Drivers of radio-controlled trucks need a steering servo that turns large tyres on rough ground and holds them there. We need a digital high-torque RC servo that drops into the standard servo bay of existing trucks and works from the receiver's supply. It goes to truck makers and as a spare, so every unit must interchange and arrive tested.

The truck provides two rails, a steering horn with a 25-tooth, 5.9 mm spline and a 3 mm screw, and a keyed three-way receiver socket of 2.54 mm pitch. The horn is sprung, and takes the knocks from the wheels. Steering is commanded by pulses of 1 to 2 ms. The servo works outdoors in dust and vibration.

We are a components maker with our own moulding, machining, gear-cutting, pressing and electronics lines and a toolroom. Our suppliers cover castings, sintered and cold-formed parts, springs, motors, bearings, cable and rubber.

| Need | Target or limit |
|---|---|
| Stall torque at 6 V | 0.49 N·m |
| Speed at 6 V | 0.16 s per 60° |
| Torque held without time limit | 0.16 N·m |
| Side pull at the spline's top | 24.5 N |
| Travel | ±90°, with hard stops beyond |
| Free play at the output | 1° at most |
| Opening between rails | 41 × 20.5 mm, with a 9 mm wide lead slot at the output end |
| Fixing | rubber bushes for 4.4 mm holes on 48 × 10 mm; 56 mm overall |
| Output axis | on the centre line, 14 ± 0.5 mm from the nearer hole row |
| Depth below the rails' face | 30 mm |
| Spline's top above that face | 14 to 17 mm |
| Mass with lead | 50 g |
| Supply | 3 to 6 V, 2.5 A peak |
| Air temperature | −5 to 45 °C |
| Volume | 60,000 a year |

---

**What the motor and ratio must do**

The rails' opening allows a case about 19.8 mm wide. With 1.1 mm walls and draft, the largest round motor is 17 mm across. I take a brushed one, 16.5 mm long: 3.8 mN·m stall at 1 A, 14,000 rpm free.

60° in 0.16 s is 62.5 rpm, so the ratio cannot exceed 14,000/62.5 = 224. Four gear stages at 0.9 efficiency, and 3% lost in lead and bridge, need at least 0.49/(0.0038 × 0.97 × 0.656) = 203. I take 203: torque just reaches its target with a cool winding, and the motor runs at 12,700 rpm, 9% below free speed, which leaves something for friction.

**Fitting 203:1 into a 40 mm case**

| Choice | Option | At the brief's limits | Result |
|---|---|---|---|
| Train | three stages, the last 2.6:1 | two stages of 8.8:1; 88 teeth at module 0.3 are 26 mm across | wider than the case |
| | four stages in a row | 9 + 9 + 9 + 11 = 38 mm between end axes | too long |
| | four stages, folded | 20 mm between end axes | chosen |
| Upper shaft bearing | plain bore | 56 N × 0.2 × 3 mm = 0.034 N·m, 7% of stall | no torque to spare |
| | ball bearing | little friction | chosen |
| Position sensor | beside the shaft, geared | another mesh's play enters the feedback | loses |
| | under the shaft, coaxial | reads the output itself | chosen |

Gears 1 and 3 share a middle pin. Gear 2 turns above the motor, on its axis.

| Mesh | Teeth | Module | Centres, mm | Working face, mm | Wheel torque at stall |
|---|---|---|---|---|---|
| 1 | 10:50 | 0.3 | 9 | 0.9 | 0.017 N·m |
| 2 | 11:49 | 0.3 | 9 | 1.6 | 0.066 N·m |
| 3 | 10:35 | 0.4 | 9 | 3.1 | 0.21 N·m |
| 4 | 10:26 | 0.6 | 11 | 4.3 | 0.49 N·m |

Module 0.3 is the finest our line hobs. Gear 1's pinion has eleven teeth because ten would cut the wall round its bore from 0.61 to 0.46 mm, which is hard to fill.

The last mesh carries 0.49 N·m/7.07 mm = 69 N. I estimate 78 MPa at its tooth roots. Acetal yields near 65 MPa, so this mesh needs at least glass-filled nylon.

**Pins that take the tooth loads**

The middle pin spans about 10 mm, with 69 N near its middle: roughly 170 N·mm. At 1.5 mm diameter that is 520 MPa, which hardened steel bears up to some 1,500; 1 mm would see 1,750 MPa. The pins are needle rollers, never over length, so they cannot hold the cover off its seam. Blind sockets close both ends. With the third mesh's load close beside it, the cover's socket takes about 70 N on 1.5 × 1.65 mm, or 28 MPa.

**Holding the output shaft round the sensor**

The potentiometer's shaft comes up through a hollow journal on the gear deck. A bronze bush in the output gear runs on that journal; a 6 × 10 × 2.5 bearing holds the shaft above. Their middles are 9.05 mm apart.

- A pull of 24.5 N acts 6.85 mm above the bearing's middle. With the tooth load added in the worst direction, the bearing takes 56 N and the bush 74 N.
- Bearings of this size are rated near 200 N static.
- The bush sees 74/(4.97 × 3.6) = 4.1 MPa; oil-filled bronze takes 10.
- The journal's root sees about 15 MPa: 74 N × 2.05 mm on a 4.97 mm tube. PBT-GF30 breaks near 130 MPa, hot at about half that.

Four lands in the output gear pinch the sensor's flats by 0.025 mm a side, so the feedback has no play as drawn; the lands' tolerance is still to be set. Stops at ±95° lie inside the sensor's 220°.

**Materials and processes at 60,000 a year**

| Pieces | Material | Process | What it asks |
|---|---|---|---|
| Middle case, gear cover, bottom lid | PBT-GF30 | injection moulding | straight pull, drafted walls; takes up little moisture, so seats keep their size |
| First gear | acetal | injection moulding | both gears and bore in one mould half |
| Second, third, output gears | PA6-GF30 | injection moulding | cored sections, room for swelling |
| Motor pinion | brass C360 | turned, reamed, hobbed | plain bore, open tooth ends |
| Grommet | EPDM | rubber moulding | side core for the lead |
| Control board | FR4 | etched, placed, reflowed | flat, clear of the screw columns |
| Label | PET | die cut | a recess in the cover |

Motor, potentiometer, thermal breaker, bearing, bush, pins, screws and plugged lead are bought. The bores of the first three gears are moulded to 1.54 ± 0.031 mm, which needs ground core pins.

**No loose wires inside**

The motor's two tags and the potentiometer's three legs go straight into the board, which lies at the lower seam. The three-core lead is soldered at the board's output end and leaves through a grommet trapped by the lid. No wire crosses a moving joint. A regulator feeds the controller 2.8 V, and a MOSFET bridge drives the motor. A thermal breaker on the board, 0.2 mm from the motor, opens the bridge's supply at 85 °C; its 5 mΩ adds less than 0.1% to the motor's 6 Ω.

**Assembly from two open ends**

The potentiometer snaps in from below, and the motor follows with a dab of adhesive. From above follow the pins, gear 1, gear 2, and the output gear with its bush. Gear 3 comes next, because its wheel overlaps the output wheel. Then come grease, bearing and cover. The board drops in from below and is soldered from the open side. Lid and four screws close the stack, each screw reaching 6 mm into the cover. The label goes on last. Then neutral is stored, and every servo is tested for travel, speed and current.

For service, the same four screws free lid and cover. Taking the motor out means unsoldering five joints and breaking its adhesive.

**Check against the brief**

| Target | Verdict |
|---|---|
| Stall torque 0.49 N·m | 0.49 calculated, no margin; **missed** at 45 °C, where the winding's resistance is a tenth higher and leaves 0.45: a stronger motor must be found and tested |
| 0.16 s per 60° | to be tested; 9% speed reserve |
| 0.16 N·m held | **missed** at 45 °C, where the warm winding leaves 0.15 N·m, so the duty must rise; to be tested: (0.33 A)² × 6 Ω gives 0.65 W of heat, and somewhat more at the higher duty, which must not open the thermal breaker in air at 45 °C |
| Side pull 24.5 N | shaft supports hold by calculation; teeth at stall to be strengthened and tested hot |
| Travel ±90° | met mechanically, with stops at ±95°, whose strength in a full-speed run is to be worked out; that 1 to 2 ms pulses command all of it is to be tested |
| Free play 1° | **missed**: about 1.5° as moulded, 1.2° once the nylon has swollen; past 2° with the loosest fits |
| Opening | met: 39.8 × 19.8 mm in 41 × 20.5; grommet 7.4 mm wide in the 9 mm slot |
| Fixing | met: 4.4 mm holes on 48 × 10; 54.5 of 56 mm overall |
| Output axis | met: 13.9 mm, within 14 ± 0.5 |
| Depth below rails | met: 27.4 of 30 mm with screw heads |
| Spline's top | met: 15.5 mm above the tabs' underside, if the rubber bushes lift that by 1.5 mm or less |
| Spline, horn screw, plug | met as drawn: 25 teeth on 5.9 mm, 2.4 mm hole for the 3 mm screw, 2.54 mm pitch; trial fit to follow |
| Interchange | not shown: mounting holes and spline still need tolerances |
| Mass 50 g | about 41 g estimated; to be weighed |
| Supply 3 to 6 V | to be tested at 3 V; a reversal draws 12 V/6 Ω = 2 A, or 2.2 A at −5 °C, of the 2.5 A allowed |
| −5 to 45 °C, dust, vibration | to be tested, once the shaft has its seal |
| 60,000 a year | processes suit it, with at most one side core a mould; holding the bores' ±0.031 mm over a run, and the closer fits once they are set, is to be tested |

Weak spots, all still open:

- **Play.** Most of it lies in the moulded bores and the bush. Bores 0.031 mm wider and a journal 0.05 mm thinner, as their tolerances allow, bring it past 2°. The gears' bores and the pins' sockets must be moulded small and reamed, and the journal moulded large and turned to its bush, which adds a step to three gears, case and cover; the fits are to be worked out with the nylon's swelling and the play measured on dry servos, as the teeth alone take 0.6°.
- **Hot teeth.** Damp glass-filled nylon breaks near 80 MPa at 60 °C, against 78 estimated. That leaves nothing for repeated stalls, so the last mesh needs metal gears or a wider face. Gear 1's acetal pinion, near 50 MPa, is past acetal's 45 or so at 60 °C; it must become glass-filled nylon, and also needs a warm stall test. A crash can strip teeth despite the sprung horn; the truck makers must tell us the knock to design for.
- **Stall heat.** Stall puts 6 W into the motor and is for seconds only. There is no fuse or clutch, so a jammed wheel could overheat the servo if the current stayed on. After 2 s off target without movement, the controller therefore cuts the bridge's duty to a third: 2 V/6 Ω = 0.33 A, which leaves 0.16 N·m with a cool winding. If the bridge fails, only the thermal breaker stops the current, and the truck can't steer. The breaker feels the motor's can and not its winding, so whether it opens before the winding burns is to be tested on a blocked servo, and so is the easing.
- **Water.** Lips locate the seams, but there is no gasket, so the servo is not waterproof; whether it must be is a question for the truck makers. Dust can pass the 0.15 mm gap round the shaft into the open bearing, which needs a seal.
- **Lead.** Only the grommet's grip keeps a hard pull off the solder joints; the lead needs a tie inside the case.

The model that follows doesn't yet have the closer fits, the tolerances for interchange, stronger motor and teeth, shaft seal or lead tie. They hold up release, and so do the test on a blocked servo and the teeth's warm test.

design.py (build123d, millimetres) builds the pieces and their assembly, and ends with product, the parts list, where each made piece names the folder of its shop programs. Its other words: bodies: what moves as one, the first standing still; joins: how the copies of a body hold; joints: a tree, each at 0 in the pose drawn; couples: gears, screws, belts and cables; cables: drawn only; order: each copy with the way it comes from, and how far; show: about six seconds of the product at work; yearly: how many are made in a year; spec: the ratings, loads, sizes and flows of such a product; drives: what moves each axis; tools: tool points with their payload; tolerances: datums, sizes and fits that matter, by piece. Part 1 of 2:

FILE: design.py
"""Standard-size digital high-torque RC servo: 0.49 N m and 0.16 s per 60 degrees at 6 V."""

import math

from build123d import *


# Case: three mouldings, stacked on the heads of four screws
LENGTH, WIDTH, CORNER_R = 39.4, 19.4, 1.0  # at the deck
DRAFT = 0.6
SCREW_D, SCREW_LENGTH = 1.7, 28
HEAD_D, HEAD_H = 3.2, 1.4
SCREW_PITCH = (35.6, 15.6)
SCREW_HOLE_D, SCREW_PILOT_D, COLUMN_R = 1.9, 1.4, 1.9
LID_H, CASE_H, SEAM_BEVEL = 2.8, 19.2, 0.15
SEAM_Z = HEAD_H + LID_H
DECK_Z = SEAM_Z + CASE_H  # the datum of case, cover and gears
CASE_WALL, COVER_WALL, DECK_T, ROOF_T, FLOOR_T = 1.1, 0.9, 1.5, 1.3, 1.1
LIP_T, LIP_H, LIP_END, LIP_SIDE, LIP_SIDE_X = 0.8, 0.8, 11, 7, 11.2
PLAY, SLIP, LEAD_IN, TIP_BEVEL, INSIDE_R = 0.05, 0.03, 0.3, 0.2, 0.4
FIT, GAP = 0.15, 0.2  # a moulded fit's clearance, and the gap between faces that must not meet
CRUSH, CRUSH_R, SEAT_RIBS = 0.04, 0.3, 4  # ribs that give way, a side, to centre motor and potentiometer
PRESS, PUSH = 0.01, 0.01  # a light press and a push fit's play, from ground core pins; shoulders keep the pieces in

# Gear train: module, teeth of pinion and wheel, profile shifts of pinion and wheel, pressure angle, backlash
STAGE_1 = (0.3, 10, 50, 0.4, -0.4, 20, 0.06)  # the finest module that is hobbed
STAGE_2 = (0.3, 11, 49, 0.35, -0.35, 25, 0.05)  # eleven teeth leave a wall round the bore that fills
STAGE_3 = (0.4, 10, 35, 0.3, -0.3, 25, 0.04)
STAGE_4 = (0.6, 10, 26, 0.35, 0, 25, 0.06)  # its backlash leaves room for two nylon gears to swell
PINION_ADDENDUM = 0.9  # in modules: shortened, so that the shifted teeth keep their tip lands
OUTPUT_X, OUTPUT_CENTRES = 10.1, 11  # the last stage's centres are spread by its pinion's shift
MIDDLE_X = OUTPUT_X - OUTPUT_CENTRES
MOTOR_X = MIDDLE_X - STAGE_1[0] * (STAGE_1[1] + STAGE_1[2]) / 2
TRAVEL, STOP_ANGLE = 90, 95

# Gears, with heights above the deck. Gears that pass each other lie 0.4 or more apart, twice what the end floats can take up
WHEEL_1, WHEEL_2, WHEEL_3, WHEEL_4 = (-0.2, 0.7), (1.2, 2.8), (7.9, 11.0), (3.2, 7.5)
WELL_D, WELL_Z = 16, -0.5  # gear 1 runs in a well of the deck
PINION_Z, PINION_H, PINION_BORE, PINION_LEAD_IN = -1.2, 2.2, 1.49, 0.15
PIN_D, GEAR_BORE = 1.5, 1.54  # the pins are ISO 3096 needle rollers, which are never over length; the bores are moulded to size
MIDDLE_PIN_Z, MIDDLE_PIN_LENGTH = -2.0, 13.8
END_PIN_Z, END_PIN_LENGTH = 2.6, 9.8
PIN_BOSS_D, END_FLOAT, HUB_RECESS = 3.6, 0.1, 1.3
DRUM_D, DRUM_TOP, HUB_D, GEAR_WEB = 9.4, 5.8, 5.2, 1.2
RECESS_3, RECESS_4 = (7.8, 10.4), (9.0, 11.4)  # inner and outer diameter of the cored rings
RECESS_3_DEPTH, RECESS_4_DEPTH = 1.5, 2.3
DIMPLE_D, DIMPLE_DEPTH, GATES = 1.6, 0.15, 3  # the pin gates' stubs lie in dimples, off the running faces
GATE_1_R, GATE_2_R, GATE_3_R = 3.0, 4.8, 3.2
BUSH_BORE, BUSH_D, BUSH_L, BUSH_Z, BUSH_PRESS = 5, 7, 4, 1.6, 0.04
JOURNAL_D, JOURNAL_TOP = BUSH_BORE - SLIP, BUSH_Z + BUSH_L
SHOULDER_D = 6.9
LUG_W, LUG_R, LUG_TOP = 2.4, 7.0, 10.9
BEARING_BORE, BEARING_D, BEARING_W, BEARING_Z = 6, 10, 2.5, 11.4  # MR106
BEARING_SPLIT_D, BEARING_RELIEF_D = 7.3, 8.9

# Bands of the train's moulded fits, under and over the size as drawn
BORE_BAND, SOCKET_BAND, JOURNAL_BAND = [-0.031, 0.031], [-0.031, 0.031], [-0.05, 0.025]
BUSH_SEAT_BAND, INNER_SEAT_BAND, OUTER_SEAT_BAND = [-0.04, 0.045], [-0.055, 0.025], [-0.045, 0.05]

# Output spline: the 25-tooth servo standard
SPLINE_TEETH, SPLINE_D, SPLINE_ROOT_D = 25, 5.9, 5.3
SPLINE_Z, SPLINE_TOP, SPLINE_BEVEL = 15.3, 19.5, 0.2
HORN_HOLE_D = 2.4
HORN_HOLE_DEPTH = 8.5

# Gear cover, with heights above the deck
TAB_Z, TAB_T, TAB_SPAN, TAB_W, TAB_R = 4.0, 2.2, 54.5, 17.6, 0.8
MOUNT_PITCH, MOUNT_D = (48, 10), 4.4  # standard servo mount
RIB_W, RIB_H, RIB_L = 1.0, 1.4, 4.8
SLOPE_Z, COVER_H = 10.0, 13.4
PLATEAU_X, PLATEAU_R = -13.4, 4.8
BEVEL_X, BEVEL_H = 17.8, 2.3
EDGE_R, BLEND_R, BREAK_R, RUN_OUT = 0.3, 0.6, 0.15, 0.01
BOSS_FOOT_D, BOSS_TOP_D, BOSS_H = 14.3, 11.2, 1.35
DISC_D, DISC_H, SHAFT_HOLE_D = 10.3, 0.25, 6.3
GROOVE_X, GROOVE_W, GROOVE_DEPTH, ISLAND_R = -1.5, 0.8, 0.5, 2.2
LABEL_X, LABEL_L, LABEL_W, LABEL_R = -2.9, 9.7, 16.8, 3.8
LABEL_T, LABEL_RECESS, LABEL_MARGIN = 0.15, 0.2, 0.25
STOP_T, STOP_Z, STOP_R = 1.2, WHEEL_3[0], (5.3, 9.0)
BUTTRESS_W, BUTTRESS_L = 1.6, 3.3
PILOT_DEPTHS = (9.0, 10.8)  # under the slope and under the bevel

# Motor, and the hood and cradle that hold it
MOTOR_D, MOTOR_L, MOTOR_Z = 17, 16.5, -2.7
NOSE_D, NOSE_H, TAIL_D, TAIL_H, SHAFT_D = 5, 1.2, 4.5, 0.9, 1.5
KNURL_D, KNURL_RIDGE_R, KNURL_RIDGES = 1.56, 0.1, 10
CAN_T, MAGNET_T, END_CAP_T, END_CAP_RIM = 0.6, 1.9, 2.0, 0.6
KEY_X, KEY_D, KEY_HOLE_D = -4.2, 1.5, 1.6  # a peg in a hole of the front face clocks the tags
ARMATURE_D, ARMATURE_L, COMMUTATOR_D, POLE_GAP = 11.4, 8, 3.2, 1.1
TAG_PITCH, TAG_W, TAG_T, TAG_L = 11, 1.2, 0.3, 1.2
HOOD_D, HOOD_BORE, HOOD_ROOF, HOOD_H, HOOD_WINDOW_X = 6.4, 4.4, 1.3, 3.0, 1.0
TOWER_D, TOWER_FLAT_X = 4.0, 1.25  # gear 1 drops past the flat, which faces away from the teeth's thrust
CRADLE_T, CRADLE_H, SEAT_D = 1.0, 8, 7.4

# Potentiometer, and its seat and hooks
POT_W, POT_H, POT_WALL, POT_Z = 11, 4.5, 1.0, -5.0
POT_BUSH_D, POT_BUSH_H, POT_SEAT_D = 5, 2.4, 7.2
POT_SHAFT_D, POT_FLATS, POT_SHAFT_TOP, LAND_W, LAND_PRESS = 3, 2, 9.3, 0.5, 0.025
PEG_X, PEG_D, PEG_H = 4.2, 1.4, 2.0
POT_LEG_X, POT_LEG_PITCH, POT_LEG_W = 2.1, 2.0, 0.8
HOOK_T, HOOK_W, BARB, BARB_H, BARB_RAMP, HOOK_WINDOW = 1.0, 3, 0.55, 1.3, 0.15, 1.3
HOOK_Y, BARB_Z = POT_W / 2 + 2 * PLAY, POT_Z - POT_H - 2 * PLAY

# Board
BOARD_L, BOARD_W, BOARD_T, BOARD_CUT = 34.8, 16.8, 0.8, 3.6
BOARD_Z = SEAM_Z - BOARD_T
TAG_HOLE_D, TAIL_HOLE_D, WIRE_HOLE_D, LEG_HOLE_D = 1.5, 5, 0.7, 1.1
LEAD_PAD_X, POT_PAD_X = 15.8, OUTPUT_X + POT_LEG_X
POST_PITCH, POST_W, POST_L = (26, 16.4), 1.0, 2.0
LEDGE_X, LEDGE_W, LEDGE_REACH = 13.0, 1.0, 1.0
BREAKER_L, BREAKER_W, BREAKER_H = 5.6, 2.8, 1.1  # lies on the board, one end close to the motor's can

# Lead, grommet and plug
CORE_D = 1.3
NECK_W, NECK_H = 6.0, 2.9
LEAD_Z = SEAM_Z + NECK_H / 2
FLANGE, FLANGE_T, TAIL_L, SQUEEZE, GRIP = 0.7, 0.9, 2.6, 0.4, 0.2
LEAD_DROOP = (7, 2.2)  # along and down, outside the grommet
PLUG_X = 62  # the 300 long lead is drawn cut short
PLUG_L, PLUG_W, PLUG_H, PLUG_PITCH, PLUG_KEY = 14, 7.9, 2.6, 2.54, 0.7  # JR-type receiver plug
CRIMP_L, SOCKET_W, SOCKET_L, LATCH_X, LATCH_L = 2, 0.7, 7, 8.5, 3.5

UP, DOWN = (0, 0, 1), (0, 0, -1)
ON_BASE = (Align.CENTER, Align.CENTER, Align.MIN)
FROM_TOP = (Align.CENTER, Align.CENTER, Align.MAX)


def level(z):
    return Plane.XY.offset(z)


def lean(height):
    """How far a drafted wall leans over this height."""
    return height * math.tan(math.radians(DRAFT))


def edges_at(builder, z):
    """The edges that lie flat at height z."""
    return builder.edges().filter_by(Plane.XY).filter_by_position(Axis.Z, z - 0.01, z + 0.01)


def toothed(module, teeth, shift, pressure_angle, backlash, addendum, phase, z):
    """An involute spur gear's outline at height z, with a tooth's middle at the angle phase."""
    alpha = math.radians(pressure_angle)
    pitch_r = module * teeth / 2
    base_r, tip_r, root_r = pitch_r * math.cos(alpha), pitch_r + module * (addendum + shift), pitch_r - module * (1.25 - shift)
    foot_r = root_r + module / 3  # where the round root meets the flank
    start_r = max(base_r, foot_r)
    half_at_base = (math.pi / 2 + 2 * shift * math.tan(alpha) - backlash / (2 * module)) / teeth + math.tan(alpha) - alpha

    def half(r):
        roll = math.acos(min(base_r / r, 1))
        return math.degrees(half_at_base - math.tan(roll) + roll)

    def at(r, angle):
        return Vector(r, 0, z).rotate(Axis.Z, angle)

    radii, step, edges = [start_r + (tip_r - start_r) * f for f in (0, 0.1, 0.3, 0.6, 1)], 360 / teeth, []
    for middle in (phase + k * step for k in range(teeth)):
        foot, tip = half(start_r), half(tip_r)
        edges += [Edge.make_spline([at(r, middle + side * half(r)) for r in radii]) for side in (-1, 1)]
        edges.append(Edge.make_three_point_arc(*(at(tip_r, middle + a) for a in (-tip, 0, tip))))
        edges.append(Edge.make_three_point_arc(at(foot_r, middle + foot), at(root_r, middle + step / 2), at(foot_r, middle + step - foot)))
        if foot_r < start_r:
            edges += [Edge.make_line(at(foot_r, middle + a), at(start_r, middle + a)) for a in (-foot, foot)]
    return Face(Wire(edges))


def pinion(stage, z, facing=0):
    """A stage's pinion, with a tooth toward its wheel."""
    module, teeth, _, shift, _, pressure_angle, backlash = stage
    return toothed(module, teeth, shift, pressure_angle, backlash, PINION_ADDENDUM, facing, z)


def wheel(stage, z, facing=180):
    """A stage's wheel, with a gap toward its pinion."""
    module, _, teeth, _, shift, pressure_angle, backlash = stage
    return toothed(module, teeth, shift, pressure_angle, backlash, 1, facing + 180 / teeth, z)


def outline(z, grow=0.0):
    """The case's outline at height z, grown on every side."""
    with BuildSketch(level(z)) as sketch:
        RectangleRounded(LENGTH + 2 * grow, WIDTH + 2 * grow, max(CORNER_R + grow, EDGE_R))
    return sketch.sketch


def room(z, grow):
    """The inside of the lid, between the four screw columns."""
    with BuildSketch(level(z)) as sketch:
        Rectangle(LENGTH + 2 * grow, WIDTH + 2 * grow)
        with GridLocations(*SCREW_PITCH, 2, 2):
            Circle(COLUMN_R, mode=Mode.SUBTRACT)
    return sketch.sketch


def plateau(z, grow, front=PLATEAU_X):
    """The cover's flat top, rounded toward the slope."""
    with BuildSketch(level(z)) as sketch:
        with Locations((front, 0)):
            Rectangle(LENGTH / 2 + grow - front, WIDTH + 2 * grow, align=(Align.MIN, Align.CENTER))
        fillet(sketch.vertices().group_by(Axis.X)[0], PLATEAU_R + grow)
        fillet(sketch.vertices().group_by(Axis.X)[-1], max(CORNER_R + grow, EDGE_R))
    return sketch.sketch


def flatted(z, play=0.0):
    """The potentiometer's shaft with its two flats."""
    with BuildSketch(level(z)) as sketch:
        Circle((POT_SHAFT_D + play) / 2)
        Rectangle(POT_FLATS + play, 2 * POT_SHAFT_D, mode=Mode.INTERSECT)
    return sketch.sketch


def ribbed_seat(d, depth, crush=CRUSH, lead_in=LEAD_IN):
    """A bore, open below at z = 0, whose ribs centre a lightly loaded round part of diameter d."""
    with BuildPart() as seat:
        Cylinder((d + FIT) / 2, depth, align=ON_BASE)
        with PolarLocations(d / 2 - crush + CRUSH_R, SEAT_RIBS):
            Cylinder(CRUSH_R, depth, align=ON_BASE, mode=Mode.SUBTRACT)
        Cone(d / 2 + lead_in, d / 2 - 2 * PLAY, lead_in + 2 * PLAY, align=ON_BASE)
    return seat.part


def round_seat(d, depth, lead_in=LEAD_IN):
    """A plain bore that bears all round, open below at z = 0."""
    with BuildPart() as seat:
        Cylinder(d / 2, depth, align=ON_BASE)
        Cone(d / 2 + lead_in, d / 2, lead_in, align=ON_BASE)
    return seat.part


def gate_dimples(radius, z):
    """A ring of dimples in the face at height z."""
    with BuildPart() as dimples:
        with Locations((0, 0, z)), PolarLocations(radius, GATES):
            Cylinder(DIMPLE_D / 2, 2 * DIMPLE_DEPTH)
    return dimples.part


def label_shape(z, grow=0.0):
    with BuildSketch(level(z)) as sketch:
        Rectangle(LABEL_L + 2 * grow, LABEL_W + 2 * grow)
        fillet(sketch.vertices().group_by(Axis.X)[0], LABEL_R + grow)
        fillet(sketch.vertices().group_by(Axis.X)[-1], EDGE_R + grow)
    return sketch.sketch


def make_gear_cover():
    ceiling, shoulder_grow = COVER_H - ROOF_T, lean(TAB_Z) - lean(SLOPE_Z - TAB_Z)
    with BuildPart() as cover:
        # Shell: parted at the tabs' underside, sloped at the motor end, bevelled at the output end
        extrude(outline(TAB_Z, lean(TAB_Z)), -TAB_Z, taper=DRAFT)
        extrude(outline(TAB_Z, lean(TAB_Z)), SLOPE_Z - TAB_Z, taper=DRAFT)
        loft([outline(SLOPE_Z, shoulder_grow), plateau(COVER_H, shoulder_grow - lean(COVER_H - SLOPE_Z))], ruled=True)
        with BuildSketch(Plane.XZ):
            Polygon((BEVEL_X, COVER_H), (LENGTH / 2, COVER_H - BEVEL_H), (LENGTH / 2, COVER_H), align=None)
        extrude(amount=WIDTH, both=True, mode=Mode.SUBTRACT)
        bevel_edges = cover.faces().filter_by(lambda f: f.normal_at().Z > 0.3 and f.normal_at().X > 0.3)[0].edges()
        fillet(set(edges_at(cover, COVER_H) + bevel_edges), EDGE_R)
        chamfer(edges_at(cover, 0), SEAM_BEVEL / 2)
        # Blend at the slope's foot
        foot_x = -LENGTH / 2 - shoulder_grow
        reach = BLEND_R * math.tan(math.atan2(PLATEAU_X - foot_x, COVER_H - SLOPE_Z) / 2)
        with BuildSketch(Plane.XZ), Locations((foot_x, SLOPE_Z)):
            Circle(reach)
            with Locations((BLEND_R - RUN_OUT, RUN_OUT - reach)):
                Circle(BLEND_R, mode=Mode.SUBTRACT)
        extrude(amount=WIDTH, both=True, mode=Mode.SUBTRACT)
        # Mounting tabs, with coves at the root and a rib between the holes
        with BuildSketch(level(TAB_Z)) as tabs:
            RectangleRounded(TAB_SPAN, TAB_W, TAB_R)
            RectangleRounded(LENGTH, WIDTH, CORNER_R)
            fillet([v for v in tabs.vertices() if math.isclose(abs(v.Y), TAB_W / 2) and abs(v.X) < LENGTH / 2], BLEND_R)
        extrude(amount=TAB_T, taper=DRAFT)
        fillet([e for e in edges_at(cover, TAB_Z + TAB_T) if abs(e.center().X) > LENGTH / 2 + 1], EDGE_R)
        root, top = LENGTH / 2 - EDGE_R, TAB_Z + TAB_T
        with BuildSketch(Plane.XZ):
            wall = LENGTH / 2 + lean(TAB_Z) - lean(TAB_T)
            with Locations((root, top)):
                Rectangle(wall - root + INSIDE_R, INSIDE_R, align=Align.MIN)
            with Locations((wall + INSIDE_R, top + INSIDE_R)):
                Circle(INSIDE_R, mode=Mode.SUBTRACT)
            mirror(about=Plane.YZ)
        extrude(amount=TAB_W / 2 - INSIDE_R, both=True)
        with BuildPart() as ribs:
            with BuildSketch(Plane.XZ):
                Polygon((root, top - EDGE_R), (root + RIB_L * (1 + EDGE_R / RIB_H), top - EDGE_R), (root, top + RIB_H), align=None)
            extrude(amount=RIB_W / 2, both=True)
            fillet(ribs.edges().sort_by(SortBy.LENGTH)[-2:], BREAK_R)
            mirror(about=Plane.YZ)
        with BuildSketch(level(TAB_Z)):
            with GridLocations(*MOUNT_PITCH, 2, 2):
                Circle(MOUNT_D / 2)
        extrude(amount=TAB_T, taper=-DRAFT, mode=Mode.SUBTRACT)
        fillet([e for e in edges_at(cover, top) if e.is_closed], BREAK_R)
        # Conical boss with its top disc
        with Locations((OUTPUT_X, 0, COVER_H)):
            Cone(BOSS_FOOT_D / 2, BOSS_TOP_D / 2, BOSS_H, align=ON_BASE)
            fillet(edges_at(cover, COVER_H + BOSS_H), BLEND_R)
            Cylinder(DISC_D / 2, BOSS_H + DISC_H, align=ON_BASE)
            fillet(edges_at(cover, COVER_H + BOSS_H + DISC_H), BREAK_R)
        # Groove round the island over the middle pin, and the label's recess
        with BuildSketch(level(COVER_H)):
            with Locations((GROOVE_X, 0)):
                Circle(ISLAND_R + GROOVE_W)
                Rectangle(WIDTH, WIDTH, align=(Align.MIN, Align.CENTER), mode=Mode.INTERSECT)
                Rectangle(GROOVE_W, WIDTH, align=(Align.MIN, Align.CENTER))
                Circle(ISLAND_R, mode=Mode.SUBTRACT)
        extrude(amount=-GROOVE_DEPTH, mode=Mode.SUBTRACT)
        extrude(Pos(LABEL_X - LABEL_L / 2, 0) * label_shape(COVER_H, LABEL_MARGIN), -LABEL_RECESS, mode=Mode.SUBTRACT)
        # Gear room, following slope and bevel
        add(gear_room(), mode=Mode.SUBTRACT)
        # Bearing housing, the pins' bosses, and the two buttressed stop ribs
        with Locations((OUTPUT_X, 0, BEARING_Z)):
            Cylinder((BEARING_D + FIT) / 2 + COVER_WALL, ceiling - BEARING_Z, align=ON_BASE)
        for x, fit, gear_top, pin_top in ((MIDDLE_X, PUSH, WHEEL_3[1] - HUB_RECESS, MIDDLE_PIN_Z + MIDDLE_PIN_LENGTH), (MOTOR_X, -PRESS, WHEEL_3[1], END_PIN_Z + END_PIN_LENGTH)):
            with Locations((x, 0, gear_top + END_FLOAT)):
                Cylinder(PIN_BOSS_D / 2, ceiling - gear_top - END_FLOAT, align=ON_BASE)
                add(round_seat(PIN_D + fit, pin_top + GAP - gear_top - END_FLOAT, TIP_BEVEL), mode=Mode.SUBTRACT)
        with BuildSketch(level(STOP_Z)):
            with PolarLocations(0, 1, STOP_ANGLE), Locations((STOP_R[0], LUG_W / 2)):
                Rectangle(STOP_R[1] - STOP_R[0], STOP_T, align=Align.MIN)
                Rectangle(BUTTRESS_W, BUTTRESS_L, align=Align.MIN)
            mirror(about=Plane.XZ)
        with Locations((OUTPUT_X, 0)):
            add(extrude(amount=ceiling - STOP_Z + EDGE_R, taper=-DRAFT, mode=Mode.PRIVATE))
        # Bearing seat, relieved over the inner ring, and the shaft's hole
        with Locations((OUTPUT_X, 0, BEARING_Z)):
            add(round_seat(BEARING_D + PUSH, BEARING_W + END_FLOAT), mode=Mode.SUBTRACT)
            Cylinder(BEARING_RELIEF_D / 2, BEARING_W + END_FLOAT + FIT, align=ON_BASE, mode=Mode.SUBTRACT)
            Cylinder(SHAFT_HOLE_D / 2, COVER_H, align=ON_BASE, mode=Mode.SUBTRACT)
        # Pilot holes for the case screws
        for end, depth in zip((-1, 1), PILOT_DEPTHS):
            with Locations((end * SCREW_PITCH[0] / 2, 0)), GridLocations(0, SCREW_PITCH[1], 1, 2):
                Cone(SCREW_PILOT_D / 2 + lean(depth) / 3, SCREW_PILOT_D / 2 - 2 * lean(depth) / 3, depth, align=ON_BASE, mode=Mode.SUBTRACT)
                Cone(SCREW_HOLE_D / 2, SCREW_PILOT_D / 2, 2 * LEAD_IN, align=ON_BASE, mode=Mode.SUBTRACT)
    return cover.part


def gear_room():
    """The cover's hollow."""
    ceiling, knee = COVER_H - ROOF_T, SLOPE_Z - COVER_WALL
    with BuildPart() as hollow:
        extrude(outline(0, -COVER_WALL), knee, taper=DRAFT)
        loft([outline(knee, -COVER_WALL - lean(knee)), plateau(ceiling, -COVER_WALL - lean(ceiling), PLATEAU_X + COVER_WALL / 2)], ruled=True)
        with BuildSketch(Plane.XZ):
            Polygon((BEVEL_X - COVER_WALL / 2, ceiling), (LENGTH / 2, ceiling - BEVEL_H - COVER_WALL / 2), (LENGTH / 2, ceiling), align=None)
        extrude(amount=WIDTH, both=True, mode=Mode.SUBTRACT)
        with GridLocations(*SCREW_PITCH, 2, 2):
            Cone(SCREW_D, SCREW_D + lean(COVER_H), COVER_H, align=ON_BASE, mode=Mode.SUBTRACT)
    return hollow.part


def make_middle_case():
    with BuildPart() as case:
        # Shell, open below, with the gear deck on top
        extrude(outline(0), -CASE_H, taper=-DRAFT)
        chamfer(edges_at(case, 0), SEAM_BEVEL / 2)
        add(case_room(), mode=Mode.SUBTRACT)
        # Lips that locate the cover
        inner_x, inner_y = (size / 2 - COVER_WALL - PLAY - LIP_T / 2 for size in (LENGTH, WIDTH))
        with BuildSketch():
            with GridLocations(2 * inner_x, 0, 2, 1):
                Rectangle(LIP_T, LIP_END)
            with GridLocations(2 * LIP_SIDE_X, 2 * inner_y, 2, 2):
                Rectangle(LIP_SIDE, LIP_T)
        extrude(amount=LIP_H)
        chamfer(case.edges().group_by(Axis.Z)[-1], TIP_BEVEL)
        # Motor cradle and the ribs that back the board, trimmed to the hollow
        with BuildPart(mode=Mode.PRIVATE) as ribs:
            with Locations((MOTOR_X, 0, -DECK_T)):
                outside, inside = (MOTOR_D + GAP) / 2 + CRADLE_T + 2 * PLAY, (MOTOR_D + GAP) / 2
                Cone(outside - lean(CRADLE_H), outside, CRADLE_H, align=FROM_TOP)
                Cone(inside + lean(CRADLE_H), inside, CRADLE_H, align=FROM_TOP, mode=Mode.SUBTRACT)
            with Locations((MOTOR_X + MOTOR_D / 5, 0, 0)):
                Box(LENGTH, 2 * WIDTH, CASE_H, align=(Align.MAX, Align.CENTER, Align.MAX), mode=Mode.SUBTRACT)
            with BuildSketch(level(-CASE_H)):
                with Locations((LEDGE_X, 0)), GridLocations(0, BOARD_W, 1, 2):
                    Rectangle(LEDGE_W, 2 * LEDGE_REACH)
            extrude(amount=CASE_H - DECK_T, taper=-DRAFT)
            extrude(outline(0, -CASE_WALL / 2), -CASE_H, mode=Mode.INTERSECT)
        add(ribs.part)
        # Under the deck: motor seat with its peg, the middle pin's boss, potentiometer seat
        with BuildSketch(level(-DECK_T)):
            with Locations((MOTOR_X, 0)):
                Circle(SEAT_D / 2)
            with Locations((MIDDLE_X, 0)):
                Circle(PIN_BOSS_D / 2)
        extrude(amount=MOTOR_Z + DECK_T)
        with Locations((MOTOR_X + KEY_X, 0, -DECK_T)):
            Cylinder(KEY_D / 2, 2 * CAN_T - MOTOR_Z - DECK_T, align=FROM_TOP)
        chamfer(edges_at(case, MOTOR_Z - 2 * CAN_T), LEAD_IN)
        for x, r in ((OUTPUT_X, POT_SEAT_D / 2), (OUTPUT_X + PEG_X, PEG_D / 2 + CASE_WALL)):
            with Locations((x, 0, POT_Z)):
                Cone(r, r + lean(-DECK_T - POT_Z), -DECK_T - POT_Z, align=ON_BASE)
        # Two hooks, each under a window, whose ramped barbs wedge the potentiometer against its seat
        with BuildSketch(Plane.YZ.offset(OUTPUT_X)):
            Polygon((HOOK_Y, -DECK_T), (HOOK_Y, BARB_Z + BARB_RAMP), (HOOK_Y - BARB, BARB_Z), (HOOK_Y - BARB, BARB_Z - LEAD_IN), (HOOK_Y + LEAD_IN / 2, BARB_Z - BARB_H),
                    (HOOK_Y + HOOK_T - 2 * PLAY, BARB_Z - BARB_H), (HOOK_Y + HOOK_T, -DECK_T), align=None)
            mirror(about=Plane.YZ)
        extrude(amount=HOOK_W / 2, both=True)
        add(hook_windows(), mode=Mode.SUBTRACT)
        # On the deck: the output gear's journal on its thrust shoulder, gear 1's well and thrust pad
        with Locations((OUTPUT_X, 0)):
            Cylinder(BUSH_D / 2, BUSH_Z - PLAY, align=ON_BASE)
            Cylinder(JOURNAL_D / 2, JOURNAL_TOP, align=ON_BASE)
        chamfer(case.edges().group_by(Axis.Z)[-1], TIP_BEVEL)
        with Locations((MIDDLE_X, 0, WELL_Z)):
            Cylinder(WELL_D / 2, BUSH_Z - WELL_Z, align=ON_BASE, mode=Mode.SUBTRACT)
            Cylinder(PIN_BOSS_D / 2, WHEEL_1[0] - PLAY - WELL_Z, align=ON_BASE)
        # The hood over the motor's pinion, with its window and the end pin's tower
        with Locations((MOTOR_X, 0)):
            Cone(HOOD_D / 2, HOOD_D / 2 - 2 * lean(HOOD_H), HOOD_H, align=ON_BASE)
        with BuildSketch():
            with Locations((MOTOR_X + HOOD_WINDOW_X, 0)):
                Rectangle(HOOD_D / 2, HOOD_D, align=(Align.MIN, Align.CENTER))
        extrude(amount=HOOD_H, taper=-2 * DRAFT, mode=Mode.SUBTRACT)
        tower_top = DRUM_TOP - GEAR_WEB - PLAY
        with BuildSketch(level(HOOD_ROOF)):
            with Locations((MOTOR_X, 0)):
                Circle(TOWER_D / 2)
                with Locations((TOWER_FLAT_X + lean(tower_top - HOOD_ROOF), 0)):
                    Rectangle(TOWER_D, TOWER_D, align=(Align.MIN, Align.CENTER), mode=Mode.SUBTRACT)
        extrude(amount=tower_top - HOOD_ROOF, taper=DRAFT)
        add(pinion_room(), mode=Mode.SUBTRACT)
        # Pin sockets: the deck grips the middle pin, the cover the end pin, which spares the tower's flat side
        for x, fit, bottom, top in ((MIDDLE_X, -PRESS, MIDDLE_PIN_Z, WHEEL_1[0] - PLAY), (MOTOR_X, PUSH, END_PIN_Z, tower_top)):
            with Locations(Location((x, 0, top), (180, 0, 0))):
                add(round_seat(PIN_D + fit, top - bottom, TIP_BEVEL), mode=Mode.SUBTRACT)
        # The potentiometer's ribbed pilot, shaft bore and peg socket
        with Locations((OUTPUT_X, 0, POT_Z)):
            add(ribbed_seat(POT_BUSH_D, POT_BUSH_H + GAP), mode=Mode.SUBTRACT)
            Cone((POT_SHAFT_D + FIT) / 2 + lean(JOURNAL_TOP - POT_Z), (POT_SHAFT_D + FIT) / 2, JOURNAL_TOP - POT_Z, align=ON_BASE, mode=Mode.SUBTRACT)
            with Locations((PEG_X, 0)):
                add(ribbed_seat(PEG_D, PEG_H + GAP, PRESS, TIP_BEVEL), mode=Mode.SUBTRACT)
        # Screw holes and the grommet's notch
        with BuildSketch(level(-CASE_H / 2)):
            with GridLocations(*SCREW_PITCH, 2, 2):
                Circle(SCREW_HOLE_D / 2)
        extrude(amount=CASE_H / 2, both=True, taper=-DRAFT, mode=Mode.SUBTRACT)
        add(grommet_notch(), mode=Mode.SUBTRACT)
    return case.part


def case_room():
    """The middle case's hollow, between its four screw columns."""
    grow = lean(CASE_H) - CASE_WALL
    with BuildPart() as hollow:
        with BuildSketch(level(-CASE_H)):
            Rectangle(LENGTH + 2 * grow, WIDTH + 2 * grow)
        extrude(amount=CASE_H - DECK_T, taper=DRAFT)
        fillet(edges_at(hollow, -DECK_T), INSIDE_R)
        with GridLocations(*SCREW_PITCH, 2, 2):
            Cone(COLUMN_R, COLUMN_R + lean(CASE_H), CASE_H, align=FROM_TOP, mode=Mode.SUBTRACT)
    return hollow.part


def hook_windows():
    """The openings in the deck over the barbs, down to the barbs' upper faces."""
    with BuildPart() as windows:
        with BuildSketch(level(BARB_Z)):
            with Locations((OUTPUT_X, 0)), GridLocations(0, 2 * HOOK_Y - HOOK_WINDOW, 1, 2):
                Rectangle(HOOK_W, HOOK_WINDOW)
        extrude(amount=-BARB_Z, taper=-DRAFT)
        with BuildSketch(Plane.YZ.offset(OUTPUT_X)):
            Polygon((HOOK_Y - BARB, BARB_Z), (HOOK_Y + BARB, BARB_Z), (HOOK_Y + BARB, BARB_Z + 2 * BARB_RAMP), align=None)
            mirror(about=Plane.YZ)
        extrude(amount=HOOK_W, both=True, mode=Mode.SUBTRACT)
    return windows.part


def pinion_room():
    """The pilot for the motor's nose, and the room for its pinion under the hood."""
    pilot_top = MOTOR_Z + NOSE_H + GAP
    with BuildPart() as hollow:
        with Locations((MOTOR_X, 0, MOTOR_Z)):
            add(ribbed_seat(NOSE_D, pilot_top - MOTOR_Z))
        with Locations((MOTOR_X, 0, pilot_top)):
            Cone(HOOD_BORE / 2, TOWER_D / 2 + PLAY, HOOD_ROOF - pilot_top, align=ON_BASE)
    return hollow.part


def grommet_notch():
    with BuildPart() as notch:
        with BuildSketch(Plane.YZ.offset(LENGTH / 2 - 2 * CASE_WALL)):
            with Locations((0, -CASE_H)):
                Trapezoid(NECK_W, NECK_H, 90 - 3 * DRAFT, align=(Align.CENTER, Align.MIN))
        extrude(amount=3 * CASE_WALL)
    return notch.part


def make_bottom_lid():
    grow = lean(CASE_H) - PLAY
    with BuildPart() as lid:
        extrude(outline(LID_H, grow), -LID_H, taper=2 * DRAFT)
        fillet(lid.edges().group_by(Axis.Z)[0], EDGE_R)
        chamfer(edges_at(lid, LID_H), SEAM_BEVEL)
        # Tray, the board's posts, and the lips, with a gap for the grommet at both ends so that it fits either way round
        extrude(room(LID_H, lean(CASE_H) - CASE_WALL), FLOOR_T - LID_H, mode=Mode.SUBTRACT)
        fillet(edges_at(lid, FLOOR_T), INSIDE_R)
        lip_x, lip_y = LENGTH / 2 + lean(CASE_H) - CASE_WALL - (GAP + LIP_T) / 2, SCREW_PITCH[1] / 2 - COLUMN_R - GAP / 2
        with BuildSketch(level(FLOOR_T)):
            with GridLocations(2 * lip_x, 0, 2, 1):
                Rectangle(LIP_T, 2 * lip_y)
            Rectangle(LENGTH, NECK_W + 2 * FLANGE + 2 * LEAD_IN, mode=Mode.SUBTRACT)
        extrude(amount=LID_H - FLOOR_T + LIP_H)
        chamfer(lid.edges().group_by(Axis.Z)[-1], TIP_BEVEL)
        with BuildSketch(level(FLOOR_T)):
            with GridLocations(2 * (lip_x + LIP_T / 2), 0, 2, 1):
                Rectangle(2 * LIP_T, SCREW_PITCH[1])
            Rectangle(LENGTH, NECK_W + 2 * FLANGE + 2 * LEAD_IN, mode=Mode.SUBTRACT)
        extrude(amount=LID_H - FLOOR_T)
        with Locations((0, 0, FLOOR_T)), GridLocations(*POST_PITCH, 2, 2):
            Box(POST_W, POST_L, LID_H - BOARD_T - FLOOR_T - GAP, align=ON_BASE)
        with GridLocations(*SCREW_PITCH, 2, 2):
            Cylinder(SCREW_HOLE_D / 2, LID_H, align=ON_BASE, mode=Mode.SUBTRACT)
    return lid.part


def make_label():
    with BuildPart() as label:
        extrude(label_shape(0), LABEL_T)
    return label.part


def make_motor_pinion():
    with BuildPart() as gear:
        extrude(pinion(STAGE_1, 0), PINION_H, dir=UP)
        Cylinder(PINION_BORE / 2, PINION_H, align=ON_BASE, mode=Mode.SUBTRACT)
        Cone(PINION_BORE / 2 + PINION_LEAD_IN, PINION_BORE / 2, PINION_LEAD_IN, align=ON_BASE, mode=Mode.SUBTRACT)
    return gear.part


def make_first_gear():
    bottom, top = WHEEL_1[0], WHEEL_4[0] - PLAY
    with BuildPart() as gear:
        extrude(wheel(STAGE_1, bottom), WHEEL_1[1] - bottom, dir=UP)
        extrude(pinion(STAGE_2, WHEEL_1[1], facing=180), top - WHEEL_1[1], dir=UP)
        add(gate_dimples(GATE_1_R, bottom), mode=Mode.SUBTRACT)
        with Locations((0, 0, bottom)):
            add(round_seat(GEAR_BORE, top - bottom), mode=Mode.SUBTRACT)
    return gear.part


def make_second_gear():
    bottom, ceiling, hub_top, top = WHEEL_2[0], DRUM_TOP - GEAR_WEB, WHEEL_4[1], WHEEL_3[1]
    with BuildPart() as gear:
        extrude(wheel(STAGE_2, bottom, facing=0), WHEEL_2[1] - bottom, dir=UP)
        # A low drum, hollow over the hood, and a hub lift the pinion to the top level; the bore runs from the drum's ceiling up
        with Locations((0, 0, bottom)):
            Cone(DRUM_D / 2, DRUM_D / 2 - 2 * lean(DRUM_TOP - bottom), DRUM_TOP - bottom, align=ON_BASE)
        fillet(gear.edges().group_by(Axis.Z)[-1], 2 * EDGE_R)
        with Locations((0, 0, DRUM_TOP)):
            Cone(HUB_D / 2 + 2 * lean(hub_top - DRUM_TOP), HUB_D / 2, hub_top - DRUM_TOP, align=ON_BASE)
        fillet(edges_at(gear, DRUM_TOP).sort_by(SortBy.RADIUS)[0], INSIDE_R)
        extrude(pinion(STAGE_3, hub_top), top - hub_top, dir=UP)
        with Locations((0, 0, bottom)):
            Cone(DRUM_D / 2 - GEAR_WEB, DRUM_D / 2 - GEAR_WEB - 2 * lean(ceiling - bottom), ceiling - bottom, align=ON_BASE, mode=Mode.SUBTRACT)
        fillet(edges_at(gear, ceiling), INSIDE_R)
        add(gate_dimples(GATE_2_R, bottom), mode=Mode.SUBTRACT)
        with Locations((0, 0, ceiling)):
            add(round_seat(GEAR_BORE, top - ceiling), mode=Mode.SUBTRACT)
        chamfer(edges_at(gear, top).filter_by(lambda e: e.is_closed), TIP_BEVEL)
    return gear.part


def make_third_gear():
    bottom, top = WHEEL_4[0], WHEEL_3[1]
    with BuildPart() as gear:
        extrude(wheel(STAGE_3, WHEEL_3[0]), top - WHEEL_3[0], dir=UP)
        with BuildSketch(level(WHEEL_3[0])):
            Circle(RECESS_3[1] / 2)
            Circle(RECESS_3[0] / 2, mode=Mode.SUBTRACT)
        extrude(amount=RECESS_3_DEPTH, taper=5 * DRAFT, mode=Mode.SUBTRACT)
        fillet(edges_at(gear, WHEEL_3[0] + RECESS_3_DEPTH), INSIDE_R)
        extrude(pinion(STAGE_4, bottom), WHEEL_3[0] - bottom, dir=UP)
        # The cover's pin boss reaches down into the hub
        with Locations((0, 0, top)):
            Cylinder(PIN_BOSS_D / 2 + LEAD_IN, HUB_RECESS, align=FROM_TOP, mode=Mode.SUBTRACT)
        add(gate_dimples(GATE_3_R, top), mode=Mode.SUBTRACT)
        with Locations((0, 0, bottom)):
            add(round_seat(GEAR_BORE, top - bottom), mode=Mode.SUBTRACT)
    return gear.part


def make_output_gear():
    bottom, top = WHEEL_4
    hub_z, seat_top = BUSH_Z + GAP, BEARING_Z + BEARING_W
    with BuildPart() as gear:
        # Wheel, cored from below round its hub, with the stop lug on top
        extrude(wheel(STAGE_4, bottom), top - bottom, dir=UP)
        with BuildSketch(level(bottom)):
            Circle(RECESS_4[1] / 2)
            Circle(RECESS_4[0] / 2, mode=Mode.SUBTRACT)
        extrude(amount=RECESS_4_DEPTH, taper=2 * DRAFT, mode=Mode.SUBTRACT)
        fillet(edges_at(gear, bottom + RECESS_4_DEPTH), INSIDE_R)
        with Locations((0, 0, hub_z)):
            Cone(RECESS_4[0] / 2 - 2 * lean(bottom - hub_z), RECESS_4[0] / 2, bottom - hub_z, align=ON_BASE)
        with BuildSketch(level(top)):
            Rectangle(LUG_R, LUG_W, align=(Align.MIN, Align.CENTER))
        extrude(amount=LUG_TOP - top, taper=DRAFT)
        # Shoulder, and the bearing's seat with its lead-in
        with Locations((0, 0, top)):
            Cone(SHOULDER_D / 2 + lean(BEARING_Z - top), SHOULDER_D / 2, BEARING_Z - top, align=ON_BASE)
        with Locations((0, 0, BEARING_Z)):
            Cylinder((BEARING_BORE + PRESS) / 2, BEARING_W, align=ON_BASE)
        with Locations((0, 0, seat_top)):
            Cone((BEARING_BORE + PRESS) / 2, (SPLINE_D + PLAY) / 2, SPLINE_Z - seat_top, align=ON_BASE)
        # Spline, with a lead-in for the horn
        with BuildSketch(level(SPLINE_Z)):
            step = 360 / SPLINE_TEETH
            corners = ((SPLINE_ROOT_D, -0.42), (SPLINE_D, -0.1), (SPLINE_D, 0.1), (SPLINE_ROOT_D, 0.42))
            Polygon(*(Vector(d / 2, 0).rotate(Axis.Z, (k + part) * step) for k in range(SPLINE_TEETH) for d, part in corners), align=None)
        extrude(amount=SPLINE_TOP - SPLINE_Z, taper=DRAFT)
        with BuildSketch(Plane.XZ):
            edge = SPLINE_D / 2 - SPLINE_BEVEL
            Polygon((edge, SPLINE_TOP), (edge + 1, SPLINE_TOP - 1), (edge + 1, SPLINE_TOP), align=None)
        revolve(axis=Axis.Z, mode=Mode.SUBTRACT)
        with Locations((0, 0, SPLINE_TOP)):
            Cone(HORN_HOLE_D / 2 - lean(HORN_HOLE_DEPTH), HORN_HOLE_D / 2, HORN_HOLE_DEPTH, align=FROM_TOP, mode=Mode.SUBTRACT)
        # Socket whose four lands grip the potentiometer's flats without play, and leave it room along them
        with BuildSketch(level(JOURNAL_TOP)):
            add(flatted(0, GAP))
            with GridLocations(POT_FLATS + LAND_W - 2 * LAND_PRESS, POT_SHAFT_D / 2, 2, 2):
                Rectangle(LAND_W, LAND_W, mode=Mode.SUBTRACT)
        extrude(amount=POT_SHAFT_TOP + 2 * GAP - JOURNAL_TOP, mode=Mode.SUBTRACT)
        extrude(flatted(JOURNAL_TOP + GAP, 2 * LEAD_IN), 2 * LEAD_IN, taper=35, mode=Mode.SUBTRACT)
        # The bush's seat, and the relief over the journal's end
        with Locations((0, 0, hub_z)):
            add(round_seat(BUSH_D - BUSH_PRESS, BUSH_Z + BUSH_L - hub_z, TIP_BEVEL), mode=Mode.SUBTRACT)
            Cylinder(BUSH_BORE / 2 + LEAD_IN, JOURNAL_TOP + GAP - hub_z, align=ON_BASE, mode=Mode.SUBTRACT)
    return gear.part


def make_grommet():
    """Along x from the case's inner face; z = 0 is the middle of the lead."""
    flange = (NECK_W + 2 * FLANGE, NECK_H + 2 * FLANGE)
    with BuildPart() as grommet:
        with BuildSketch(Plane.YZ):
            Rectangle(NECK_W + SQUEEZE, NECK_H + SQUEEZE)
        extrude(amount=CASE_WALL)
        for x, way in ((0, -1), (CASE_WALL, 1)):
            with BuildSketch(Plane.YZ.offset(x)):
                RectangleRounded(*flange, FLANGE)
            extrude(amount=way * FLANGE_T)
        with BuildSketch(Plane.YZ.offset(CASE_WALL + FLANGE_T)):
            RectangleRounded(NECK_W + FLANGE, NECK_H + FLANGE, CORE_D)
        extrude(amount=TAIL_L, taper=7)
        with BuildSketch(Plane.YZ):
            SlotCenterToCenter(2 * CORE_D, CORE_D - GRIP)
        extrude(amount=2 * TAIL_L, both=True, mode=Mode.SUBTRACT)
    return grommet.part


def make_control_board():
    with BuildPart() as board:
        with BuildSketch() as shape:
            Rectangle(BOARD_L, BOARD_W)
            chamfer(shape.vertices(), BOARD_CUT)
            with Locations((MOTOR_X, 0)):
                Circle(TAIL_HOLE_D / 2, mode=Mode.SUBTRACT)
                with GridLocations(0, TAG_PITCH, 1, 2):
                    Circle(TAG_HOLE_D / 2, mode=Mode.SUBTRACT)
            for x, pitch, d in ((LEAD_PAD_X, CORE_D, WIRE_HOLE_D), (POT_PAD_X, POT_LEG_PITCH, LEG_HOLE_D)):
                with Locations((x, 0)), GridLocations(0, pitch, 1, 3):
                    Circle(d / 2, mode=Mode.SUBTRACT)
        extrude(amount=BOARD_T)
    return board.part


def make_thermal_breaker():
    """Along x from the end that faces the motor; z = 0 is the board's upper face."""
    with BuildPart() as breaker:
        Box(BREAKER_L, BREAKER_W, BREAKER_H, align=(Align.MIN, Align.CENTER, Align.MIN))
    return breaker.part


def make_motor_can():
    """Steel can and magnet ring; z = 0 is the front face."""
    with BuildPart() as can:
        Cylinder(MOTOR_D / 2, MOTOR_L - END_CAP_RIM, align=FROM_TOP)
        fillet(can.edges().group_by(Axis.Z)[-1], CAN_T)
        Cylinder(NOSE_D / 2, NOSE_H, align=ON_BASE)
        with Locations((0, 0, -CAN_T)):
            Cylinder(MOTOR_D / 2 - CAN_T - MAGNET_T, MOTOR_L, align=FROM_TOP, mode=Mode.SUBTRACT)
        with Locations((0, 0, END_CAP_T - MOTOR_L)):
            Cylinder(MOTOR_D / 2 - CAN_T, END_CAP_T, align=FROM_TOP, mode=Mode.SUBTRACT)
        Cylinder(SHAFT_D / 2 + SLIP / 2, MOTOR_L, mode=Mode.SUBTRACT)
        with Locations((KEY_X, 0)):
            Cylinder(KEY_HOLE_D / 2, CAN_T, align=FROM_TOP, mode=Mode.SUBTRACT)
    return can.part


def make_motor_end_cap():
    """The nylon brush cap, whose rim keeps the steel can off the board's pads; in the can's coordinates."""
    with BuildPart() as cap:
        with Locations((0, 0, -MOTOR_L)):
            Cylinder(TAIL_D / 2, TAIL_H, align=FROM_TOP)
            chamfer(cap.edges().group_by(Axis.Z)[0], LEAD_IN)
            Cylinder(MOTOR_D / 2, END_CAP_RIM, align=ON_BASE)
            Cylinder(MOTOR_D / 2 - CAN_T, END_CAP_T, align=ON_BASE)
            with GridLocations(0, TAG_PITCH, 1, 2):
                Box(TAG_W, TAG_T, TAG_L, align=FROM_TOP)  # the two brass tags are drawn in one with it
        Cylinder(SHAFT_D / 2 + SLIP / 2, MOTOR_L + PLAY, align=FROM_TOP, mode=Mode.SUBTRACT)
    return cap.part


def make_motor_rotor():
    """Shaft with its knurled end, three-pole armature and commutator; z = 0 is the motor's front face."""
    with BuildPart() as rotor:
        with Locations((0, 0, -MOTOR_L)):
            Cylinder(SHAFT_D / 2, MOTOR_L - MOTOR_Z + PINION_Z + PINION_H, align=ON_BASE)
        with Locations((0, 0, PINION_Z + LEAD_IN - MOTOR_Z)), PolarLocations(KNURL_D / 2 - KNURL_RIDGE_R, KNURL_RIDGES):
            Cylinder(KNURL_RIDGE_R, PINION_H - 2 * LEAD_IN, align=ON_BASE)
        with Locations((0, 0, -CAN_T - PLAY)):
            Cylinder(COMMUTATOR_D / 2, MOTOR_L - CAN_T - END_CAP_T - 2 * PLAY, align=FROM_TOP)
        with BuildSketch(level(-END_CAP_T)):
            Circle(ARMATURE_D / 2)
            with PolarLocations(ARMATURE_D / 2, 3):
                Rectangle(ARMATURE_D / 2, POLE_GAP, mode=Mode.SUBTRACT)
        extrude(amount=-ARMATURE_L)
    return rotor.part


def make_potentiometer_body():
    """z = 0 is the face that bears on its seat. Three stiff legs reach through the board."""
    leg_length = DECK_Z + POT_Z - POT_H - SEAM_Z + TAG_L
    with BuildPart() as body:
        with BuildSketch():
            RectangleRounded(POT_W, POT_W, CORNER_R)
        extrude(amount=-POT_H)
        Cylinder(POT_BUSH_D / 2, POT_BUSH_H, align=ON_BASE)
        with Locations((PEG_X, 0)):
            Cylinder(PEG_D / 2, PEG_H, align=ON_BASE)
        with Locations((POT_LEG_X, 0, -POT_H)), GridLocations(0, POT_LEG_PITCH, 1, 3):
            Box(TAG_T, POT_LEG_W, leg_length, align=FROM_TOP)  # the brass legs are drawn in one with it
        chamfer(body.edges().group_by(Axis.Z)[0].filter_by(Axis.X), TIP_BEVEL)
        with Locations((0, 0, -POT_WALL)):
            Cylinder(POT_W / 2 - POT_WALL, POT_H - 2 * POT_WALL, align=FROM_TOP, mode=Mode.SUBTRACT)
            Cylinder(POT_SHAFT_D / 2 + SLIP / 2, POT_BUSH_H + POT_WALL, align=ON_BASE, mode=Mode.SUBTRACT)
    return body.part


def make_potentiometer_shaft():
    """Wiper disc and flatted shaft, in the body's coordinates."""
    flats_z = JOURNAL_TOP - LEAD_IN - POT_Z
    with BuildPart() as shaft:
        with Locations((0, 0, -POT_WALL - PLAY)):
            Cylinder(POT_W / 2 - POT_WALL - LEAD_IN, POT_H - 2 * POT_WALL - 2 * PLAY, align=FROM_TOP)
            Cylinder(POT_SHAFT_D / 2, flats_z + POT_WALL + PLAY, align=ON_BASE)
        extrude(flatted(flats_z), POT_SHAFT_TOP - POT_Z - flats_z)
        chamfer(shaft.edges().group_by(Axis.Z)[-1], LEAD_IN)
    return shaft.part


def make_bearing_inner_ring():
    with BuildPart() as ring:
        Cylinder(BEARING_SPLIT_D / 2 - PLAY / 2, BEARING_W, align=ON_BASE)
        Cylinder(BEARING_BORE / 2, BEARING_W, align=ON_BASE, mode=Mode.SUBTRACT)
    return ring.part


def make_bearing_outer_ring():
    with BuildPart() as ring:
        Cylinder(BEARING_D / 2, BEARING_W, align=ON_BASE)
        chamfer(ring.edges().filter_by(GeomType.CIRCLE), TIP_BEVEL / 2)
        Cylinder(BEARING_SPLIT_D / 2, BEARING_W, align=ON_BASE, mode=Mode.SUBTRACT)
    return ring.part


def make_output_bush():
    with BuildPart() as bush:
        Cylinder(BUSH_D / 2, BUSH_L, align=ON_BASE)
        Cylinder(BUSH_BORE / 2, BUSH_L, align=ON_BASE, mode=Mode.SUBTRACT)
        chamfer(bush.edges().filter_by(GeomType.CIRCLE), TIP_BEVEL)
    return bush.part


def dowel(length):
    with BuildPart() as pin:
        Cylinder(PIN_D / 2, length, align=ON_BASE)
        chamfer(pin.edges().filter_by(GeomType.CIRCLE), PIN_D / 10)
    return pin.part


def make_middle_pin():
    return dowel(MIDDLE_PIN_LENGTH)


def make_end_pin():
    return dowel(END_PIN_LENGTH)


def make_case_screw():
    with BuildPart() as screw:
        Cylinder(HEAD_D / 2, HEAD_H, align=ON_BASE)
        fillet(screw.edges().group_by(Axis.Z)[-1], HEAD_H / 2)
        point = 0.8 * SCREW_D
        Cylinder(SCREW_D / 2, SCREW_LENGTH - point, align=FROM_TOP)
        with Locations((0, 0, point - SCREW_LENGTH)):
            Cone(SCREW_D / 10, SCREW_D / 2, point, align=FROM_TOP)
        with BuildSketch(level(HEAD_H)):
            with PolarLocations(0, 2, angular_range=180):
                Rectangle(SCREW_D, SCREW_D / 4)
        extrude(amount=-HEAD_H / 2, mode=Mode.SUBTRACT)
    return screw.part


def make_plug():
    """Three sockets for 0.64 square pins at 2.54; two bevelled edges are its key. Along x from the lead's end."""
    with BuildPart() as plug:
        with BuildSketch(Plane.YZ) as section:
            Rectangle(PLUG_W, PLUG_H)
            chamfer(section.vertices().group_by(Axis.Y)[0], PLUG_KEY)
        extrude(amount=PLUG_L)
        with GridLocations(0, PLUG_PITCH, 1, 3):
            Box(CRIMP_L, CORE_D + LEAD_IN, CORE_D + LEAD_IN, align=(Align.MIN, Align.CENTER, Align.CENTER), mode=Mode.SUBTRACT)
            with Locations((PLUG_L, 0)):
                Box(SOCKET_L, SOCKET_W, SOCKET_W, align=(Align.MAX, Align.CENTER, Align.CENTER), mode=Mode.SUBTRACT)
            with Locations((LATCH_X, 0, PLUG_H / 2)):
                Box(LATCH_L, CORE_D, LEAD_IN, align=FROM_TOP, mode=Mode.SUBTRACT)
    return plug.part

if __name__ == "__main__":
    screw = make_case_screw()
    assembly = Compound(children=[
        Location((0, 0, DECK_Z)) * make_middle_case(),  # Middle case-1
        Location((0, 0, DECK_Z)) * make_gear_cover(),  # Gear cover-1
        Location((0, 0, HEAD_H)) * make_bottom_lid(),  # Bottom lid-1
        Location((LABEL_X - LABEL_L / 2, 0, DECK_Z + COVER_H - LABEL_RECESS)) * make_label(),  # Label-1
        Location((MOTOR_X, 0, DECK_Z + MOTOR_Z)) * make_motor_can(),  # Motor can-1
        Location((MOTOR_X, 0, DECK_Z + MOTOR_Z)) * make_motor_end_cap(),  # Motor end cap-1
        Location((MOTOR_X, 0, DECK_Z + MOTOR_Z)) * make_motor_rotor(),  # Motor rotor-1
        Location((MOTOR_X, 0, DECK_Z + PINION_Z)) * make_motor_pinion(),  # Motor pinion-1
        Location((MIDDLE_X, 0, DECK_Z)) * make_first_gear(),  # First gear-1
        Location((MOTOR_X, 0, DECK_Z)) * make_second_gear(),  # Second gear-1
        Location((MIDDLE_X, 0, DECK_Z)) * make_third_gear(),  # Third gear-1
        Location((OUTPUT_X, 0, DECK_Z)) * make_output_gear(),  # Output gear-1
        Location((OUTPUT_X, 0, DECK_Z + BUSH_Z)) * make_output_bush(),  # Output bush-1
        Location((MIDDLE_X, 0, DECK_Z + MIDDLE_PIN_Z)) * make_middle_pin(),  # Middle pin-1
        Location((MOTOR_X, 0, DECK_Z + END_PIN_Z)) * make_end_pin(),  # End pin-1
        Location((OUTPUT_X, 0, DECK_Z + BEARING_Z)) * make_bearing_inner_ring(),  # Bearing inner ring-1
        Location((OUTPUT_X, 0, DECK_Z + BEARING_Z)) * make_bearing_outer_ring(),  # Bearing outer ring-1
        Location((OUTPUT_X, 0, DECK_Z + POT_Z)) * make_potentiometer_body(),  # Potentiometer body-1
        Location((OUTPUT_X, 0, DECK_Z + POT_Z)) * make_potentiometer_shaft(),  # Potentiometer shaft-1
        Location((0, 0, BOARD_Z)) * make_control_board(),  # Control board-1
        Location((MOTOR_X + MOTOR_D / 2 + GAP, 0, SEAM_Z)) * make_thermal_breaker(),  # Thermal breaker-1
        Location((LENGTH / 2 + lean(CASE_H) - CASE_WALL, 0, LEAD_Z)) * make_grommet(),  # Grommet-1
        Location((PLUG_X, 0, PLUG_H / 2)) * make_plug(),  # Plug-1
        *[Location((place.position.X, place.position.Y, HEAD_H), (180, 0, 0)) * screw for place in GridLocations(*SCREW_PITCH, 2, 2)],  # Case screw
    ])

MOTOR = "brushed DC motor 17 x 16.5, 6 V, 14000 rpm, stall 3.8 mN m at 1 A, knurled shaft, insulating end cap"
POTENTIOMETER = "servo potentiometer 5 kOhm linear, 11 mm, 220 degrees, long legs"
BEARING = "ball bearing MR106 6x10x2.5, open, greased"
ALONG_X = [1, 0, 0]
STALL, SPEED = 0.49, 375  # N m and degrees a second at 6 V


def gear_hinge(name, body, x):
    return {"name": name, "type": "hinge", "on": "case", "moves": body, "at": [x, 0, DECK_Z], "axis": list(UP)}


def mesh(follows, drive, stage, pinion_copy, wheel_copy):
    return {"follows": follows, "drive": drive, "ratio": -stage[2] / stage[1], "between": [pinion_copy, wheel_copy]}


def fit_band(x, z, d, band):
    return {"at": [x, 0, z], "d": d, "size": band}


def lead_core(side, colour):
    inlet_x, exit_x = LENGTH / 2 + lean(CASE_H) - CASE_WALL - FLANGE_T, LENGTH / 2 + FLANGE_T + TAIL_L
    return {"d": CORE_D, "finish": colour, "through": [
        ["case", [LEAD_PAD_X - WIRE_HOLE_D / 2, side * CORE_D, SEAM_Z + CORE_D / 2], [1, 0, 0.7]],
        ["case", [inlet_x, side * CORE_D, LEAD_Z], ALONG_X],
        ["case", [exit_x, side * CORE_D, LEAD_Z], ALONG_X],
        ["case", [exit_x + LEAD_DROOP[0], side * CORE_D, LEAD_Z - LEAD_DROOP[1]], [1, 0, -0.18]],
        ["case", [PLUG_X - PLUG_L, side * CORE_D, PLUG_H / 2], ALONG_X],
        ["case", [PLUG_X - PLUG_L / 2, side * CORE_D, PLUG_H / 2], ALONG_X],
        ["case", [PLUG_X, side * PLUG_PITCH, PLUG_H / 2], ALONG_X],
        ["case", [PLUG_X + CRIMP_L, side * PLUG_PITCH, PLUG_H / 2], ALONG_X]]}


product = {
    "name": "Digital high-torque RC servo",
    "yearly": 60000,
    "pieces": {
        "Middle case": {"folder": "middle_case", "material": "PBT-GF30", "finish": "#2b2a2c plastic"},
        "Gear cover": {"folder": "gear_cover", "material": "PBT-GF30", "finish": "#2b2a2c plastic"},
        "Bottom lid": {"folder": "bottom_lid", "material": "PBT-GF30", "finish": "#2b2a2c plastic"},
        "Label": {"folder": "label", "material": "PET", "finish": "#2f6fb5 plastic"},
        "Motor pinion": {"folder": "motor_pinion", "material": "brass C360", "finish": "brass"},
        "First gear": {"folder": "first_gear", "material": "acetal (POM)", "finish": "white plastic"},
        "Second gear": {"folder": "second_gear", "material": "PA6-GF30", "finish": "white plastic"},
        "Third gear": {"folder": "third_gear", "material": "PA6-GF30", "finish": "black plastic"},
        "Output gear": {"folder": "output_gear", "material": "PA6-GF30", "finish": "black plastic"},
        "Grommet": {"folder": "grommet", "material": "rubber EPDM", "finish": "black rubber"},
        "Control board": {"folder": "control_board", "material": "FR4", "finish": "green plastic"},
        "Motor can": {"bought": MOTOR, "material": "steel", "finish": "zinc steel", "grams": 11.3},
        "Motor end cap": {"bought": MOTOR, "material": "PA6", "finish": "white plastic", "grams": 0.7},
        "Motor rotor": {"bought": MOTOR, "material": "steel", "finish": "copper", "grams": 5},
        "Potentiometer body": {"bought": POTENTIOMETER, "material": "PBT-GF30", "finish": "black plastic", "grams": 1.1},
        "Potentiometer shaft": {"bought": POTENTIOMETER, "material": "acetal (POM)", "finish": "black plastic", "grams": 0.3},
        "Bearing inner ring": {"bought": BEARING, "material": "bearing steel 100Cr6", "finish": "steel", "grams": 0.2},
        "Bearing outer ring": {"bought": BEARING, "material": "bearing steel 100Cr6", "finish": "steel", "grams": 0.35},
        "Output bush": {"bought": f"oil-filled sintered bronze bush {BUSH_BORE}x{BUSH_D}x{BUSH_L}", "material": "sintered bronze", "finish": "bronze", "grams": 0.5},
        "Middle pin": {"bought": f"hardened pin, needle roller ISO 3096 {PIN_D}x{MIDDLE_PIN_LENGTH}, gauge 0/-2 um", "material": "bearing steel 100Cr6", "finish": "steel", "grams": 0.19},
        "End pin": {"bought": f"hardened pin, needle roller ISO 3096 {PIN_D}x{END_PIN_LENGTH}, gauge 0/-2 um", "material": "bearing steel 100Cr6", "finish": "steel", "grams": 0.14},
        "Case screw": {"bought": f"TAPPING {SCREW_D}x{SCREW_LENGTH}", "finish": "blackened steel"},
        "Thermal breaker": {"bought": "resettable bimetal thermal breaker, opens at 85 C, 3 A, 5 mOhm", "material": "PA6", "finish": "black plastic", "grams": 0.1},
        "Plug": {"bought": "keyed 3-way servo plug 2.54 mm, 3 A, crimped on its 26 AWG lead", "material": "PA6", "finish": "black plastic", "grams": 0.6},
    },
    "bodies": {
        "case": ["Middle case-1"],
        "output": ["Output gear-1", "Output bush-1", "Bearing inner ring-1", "Potentiometer shaft-1"],
        "third gear": ["Third gear-1"],
        "second gear": ["Second gear-1"],
        "first gear": ["First gear-1"],
        "rotor": ["Motor rotor-1", "Motor pinion-1"],
    },
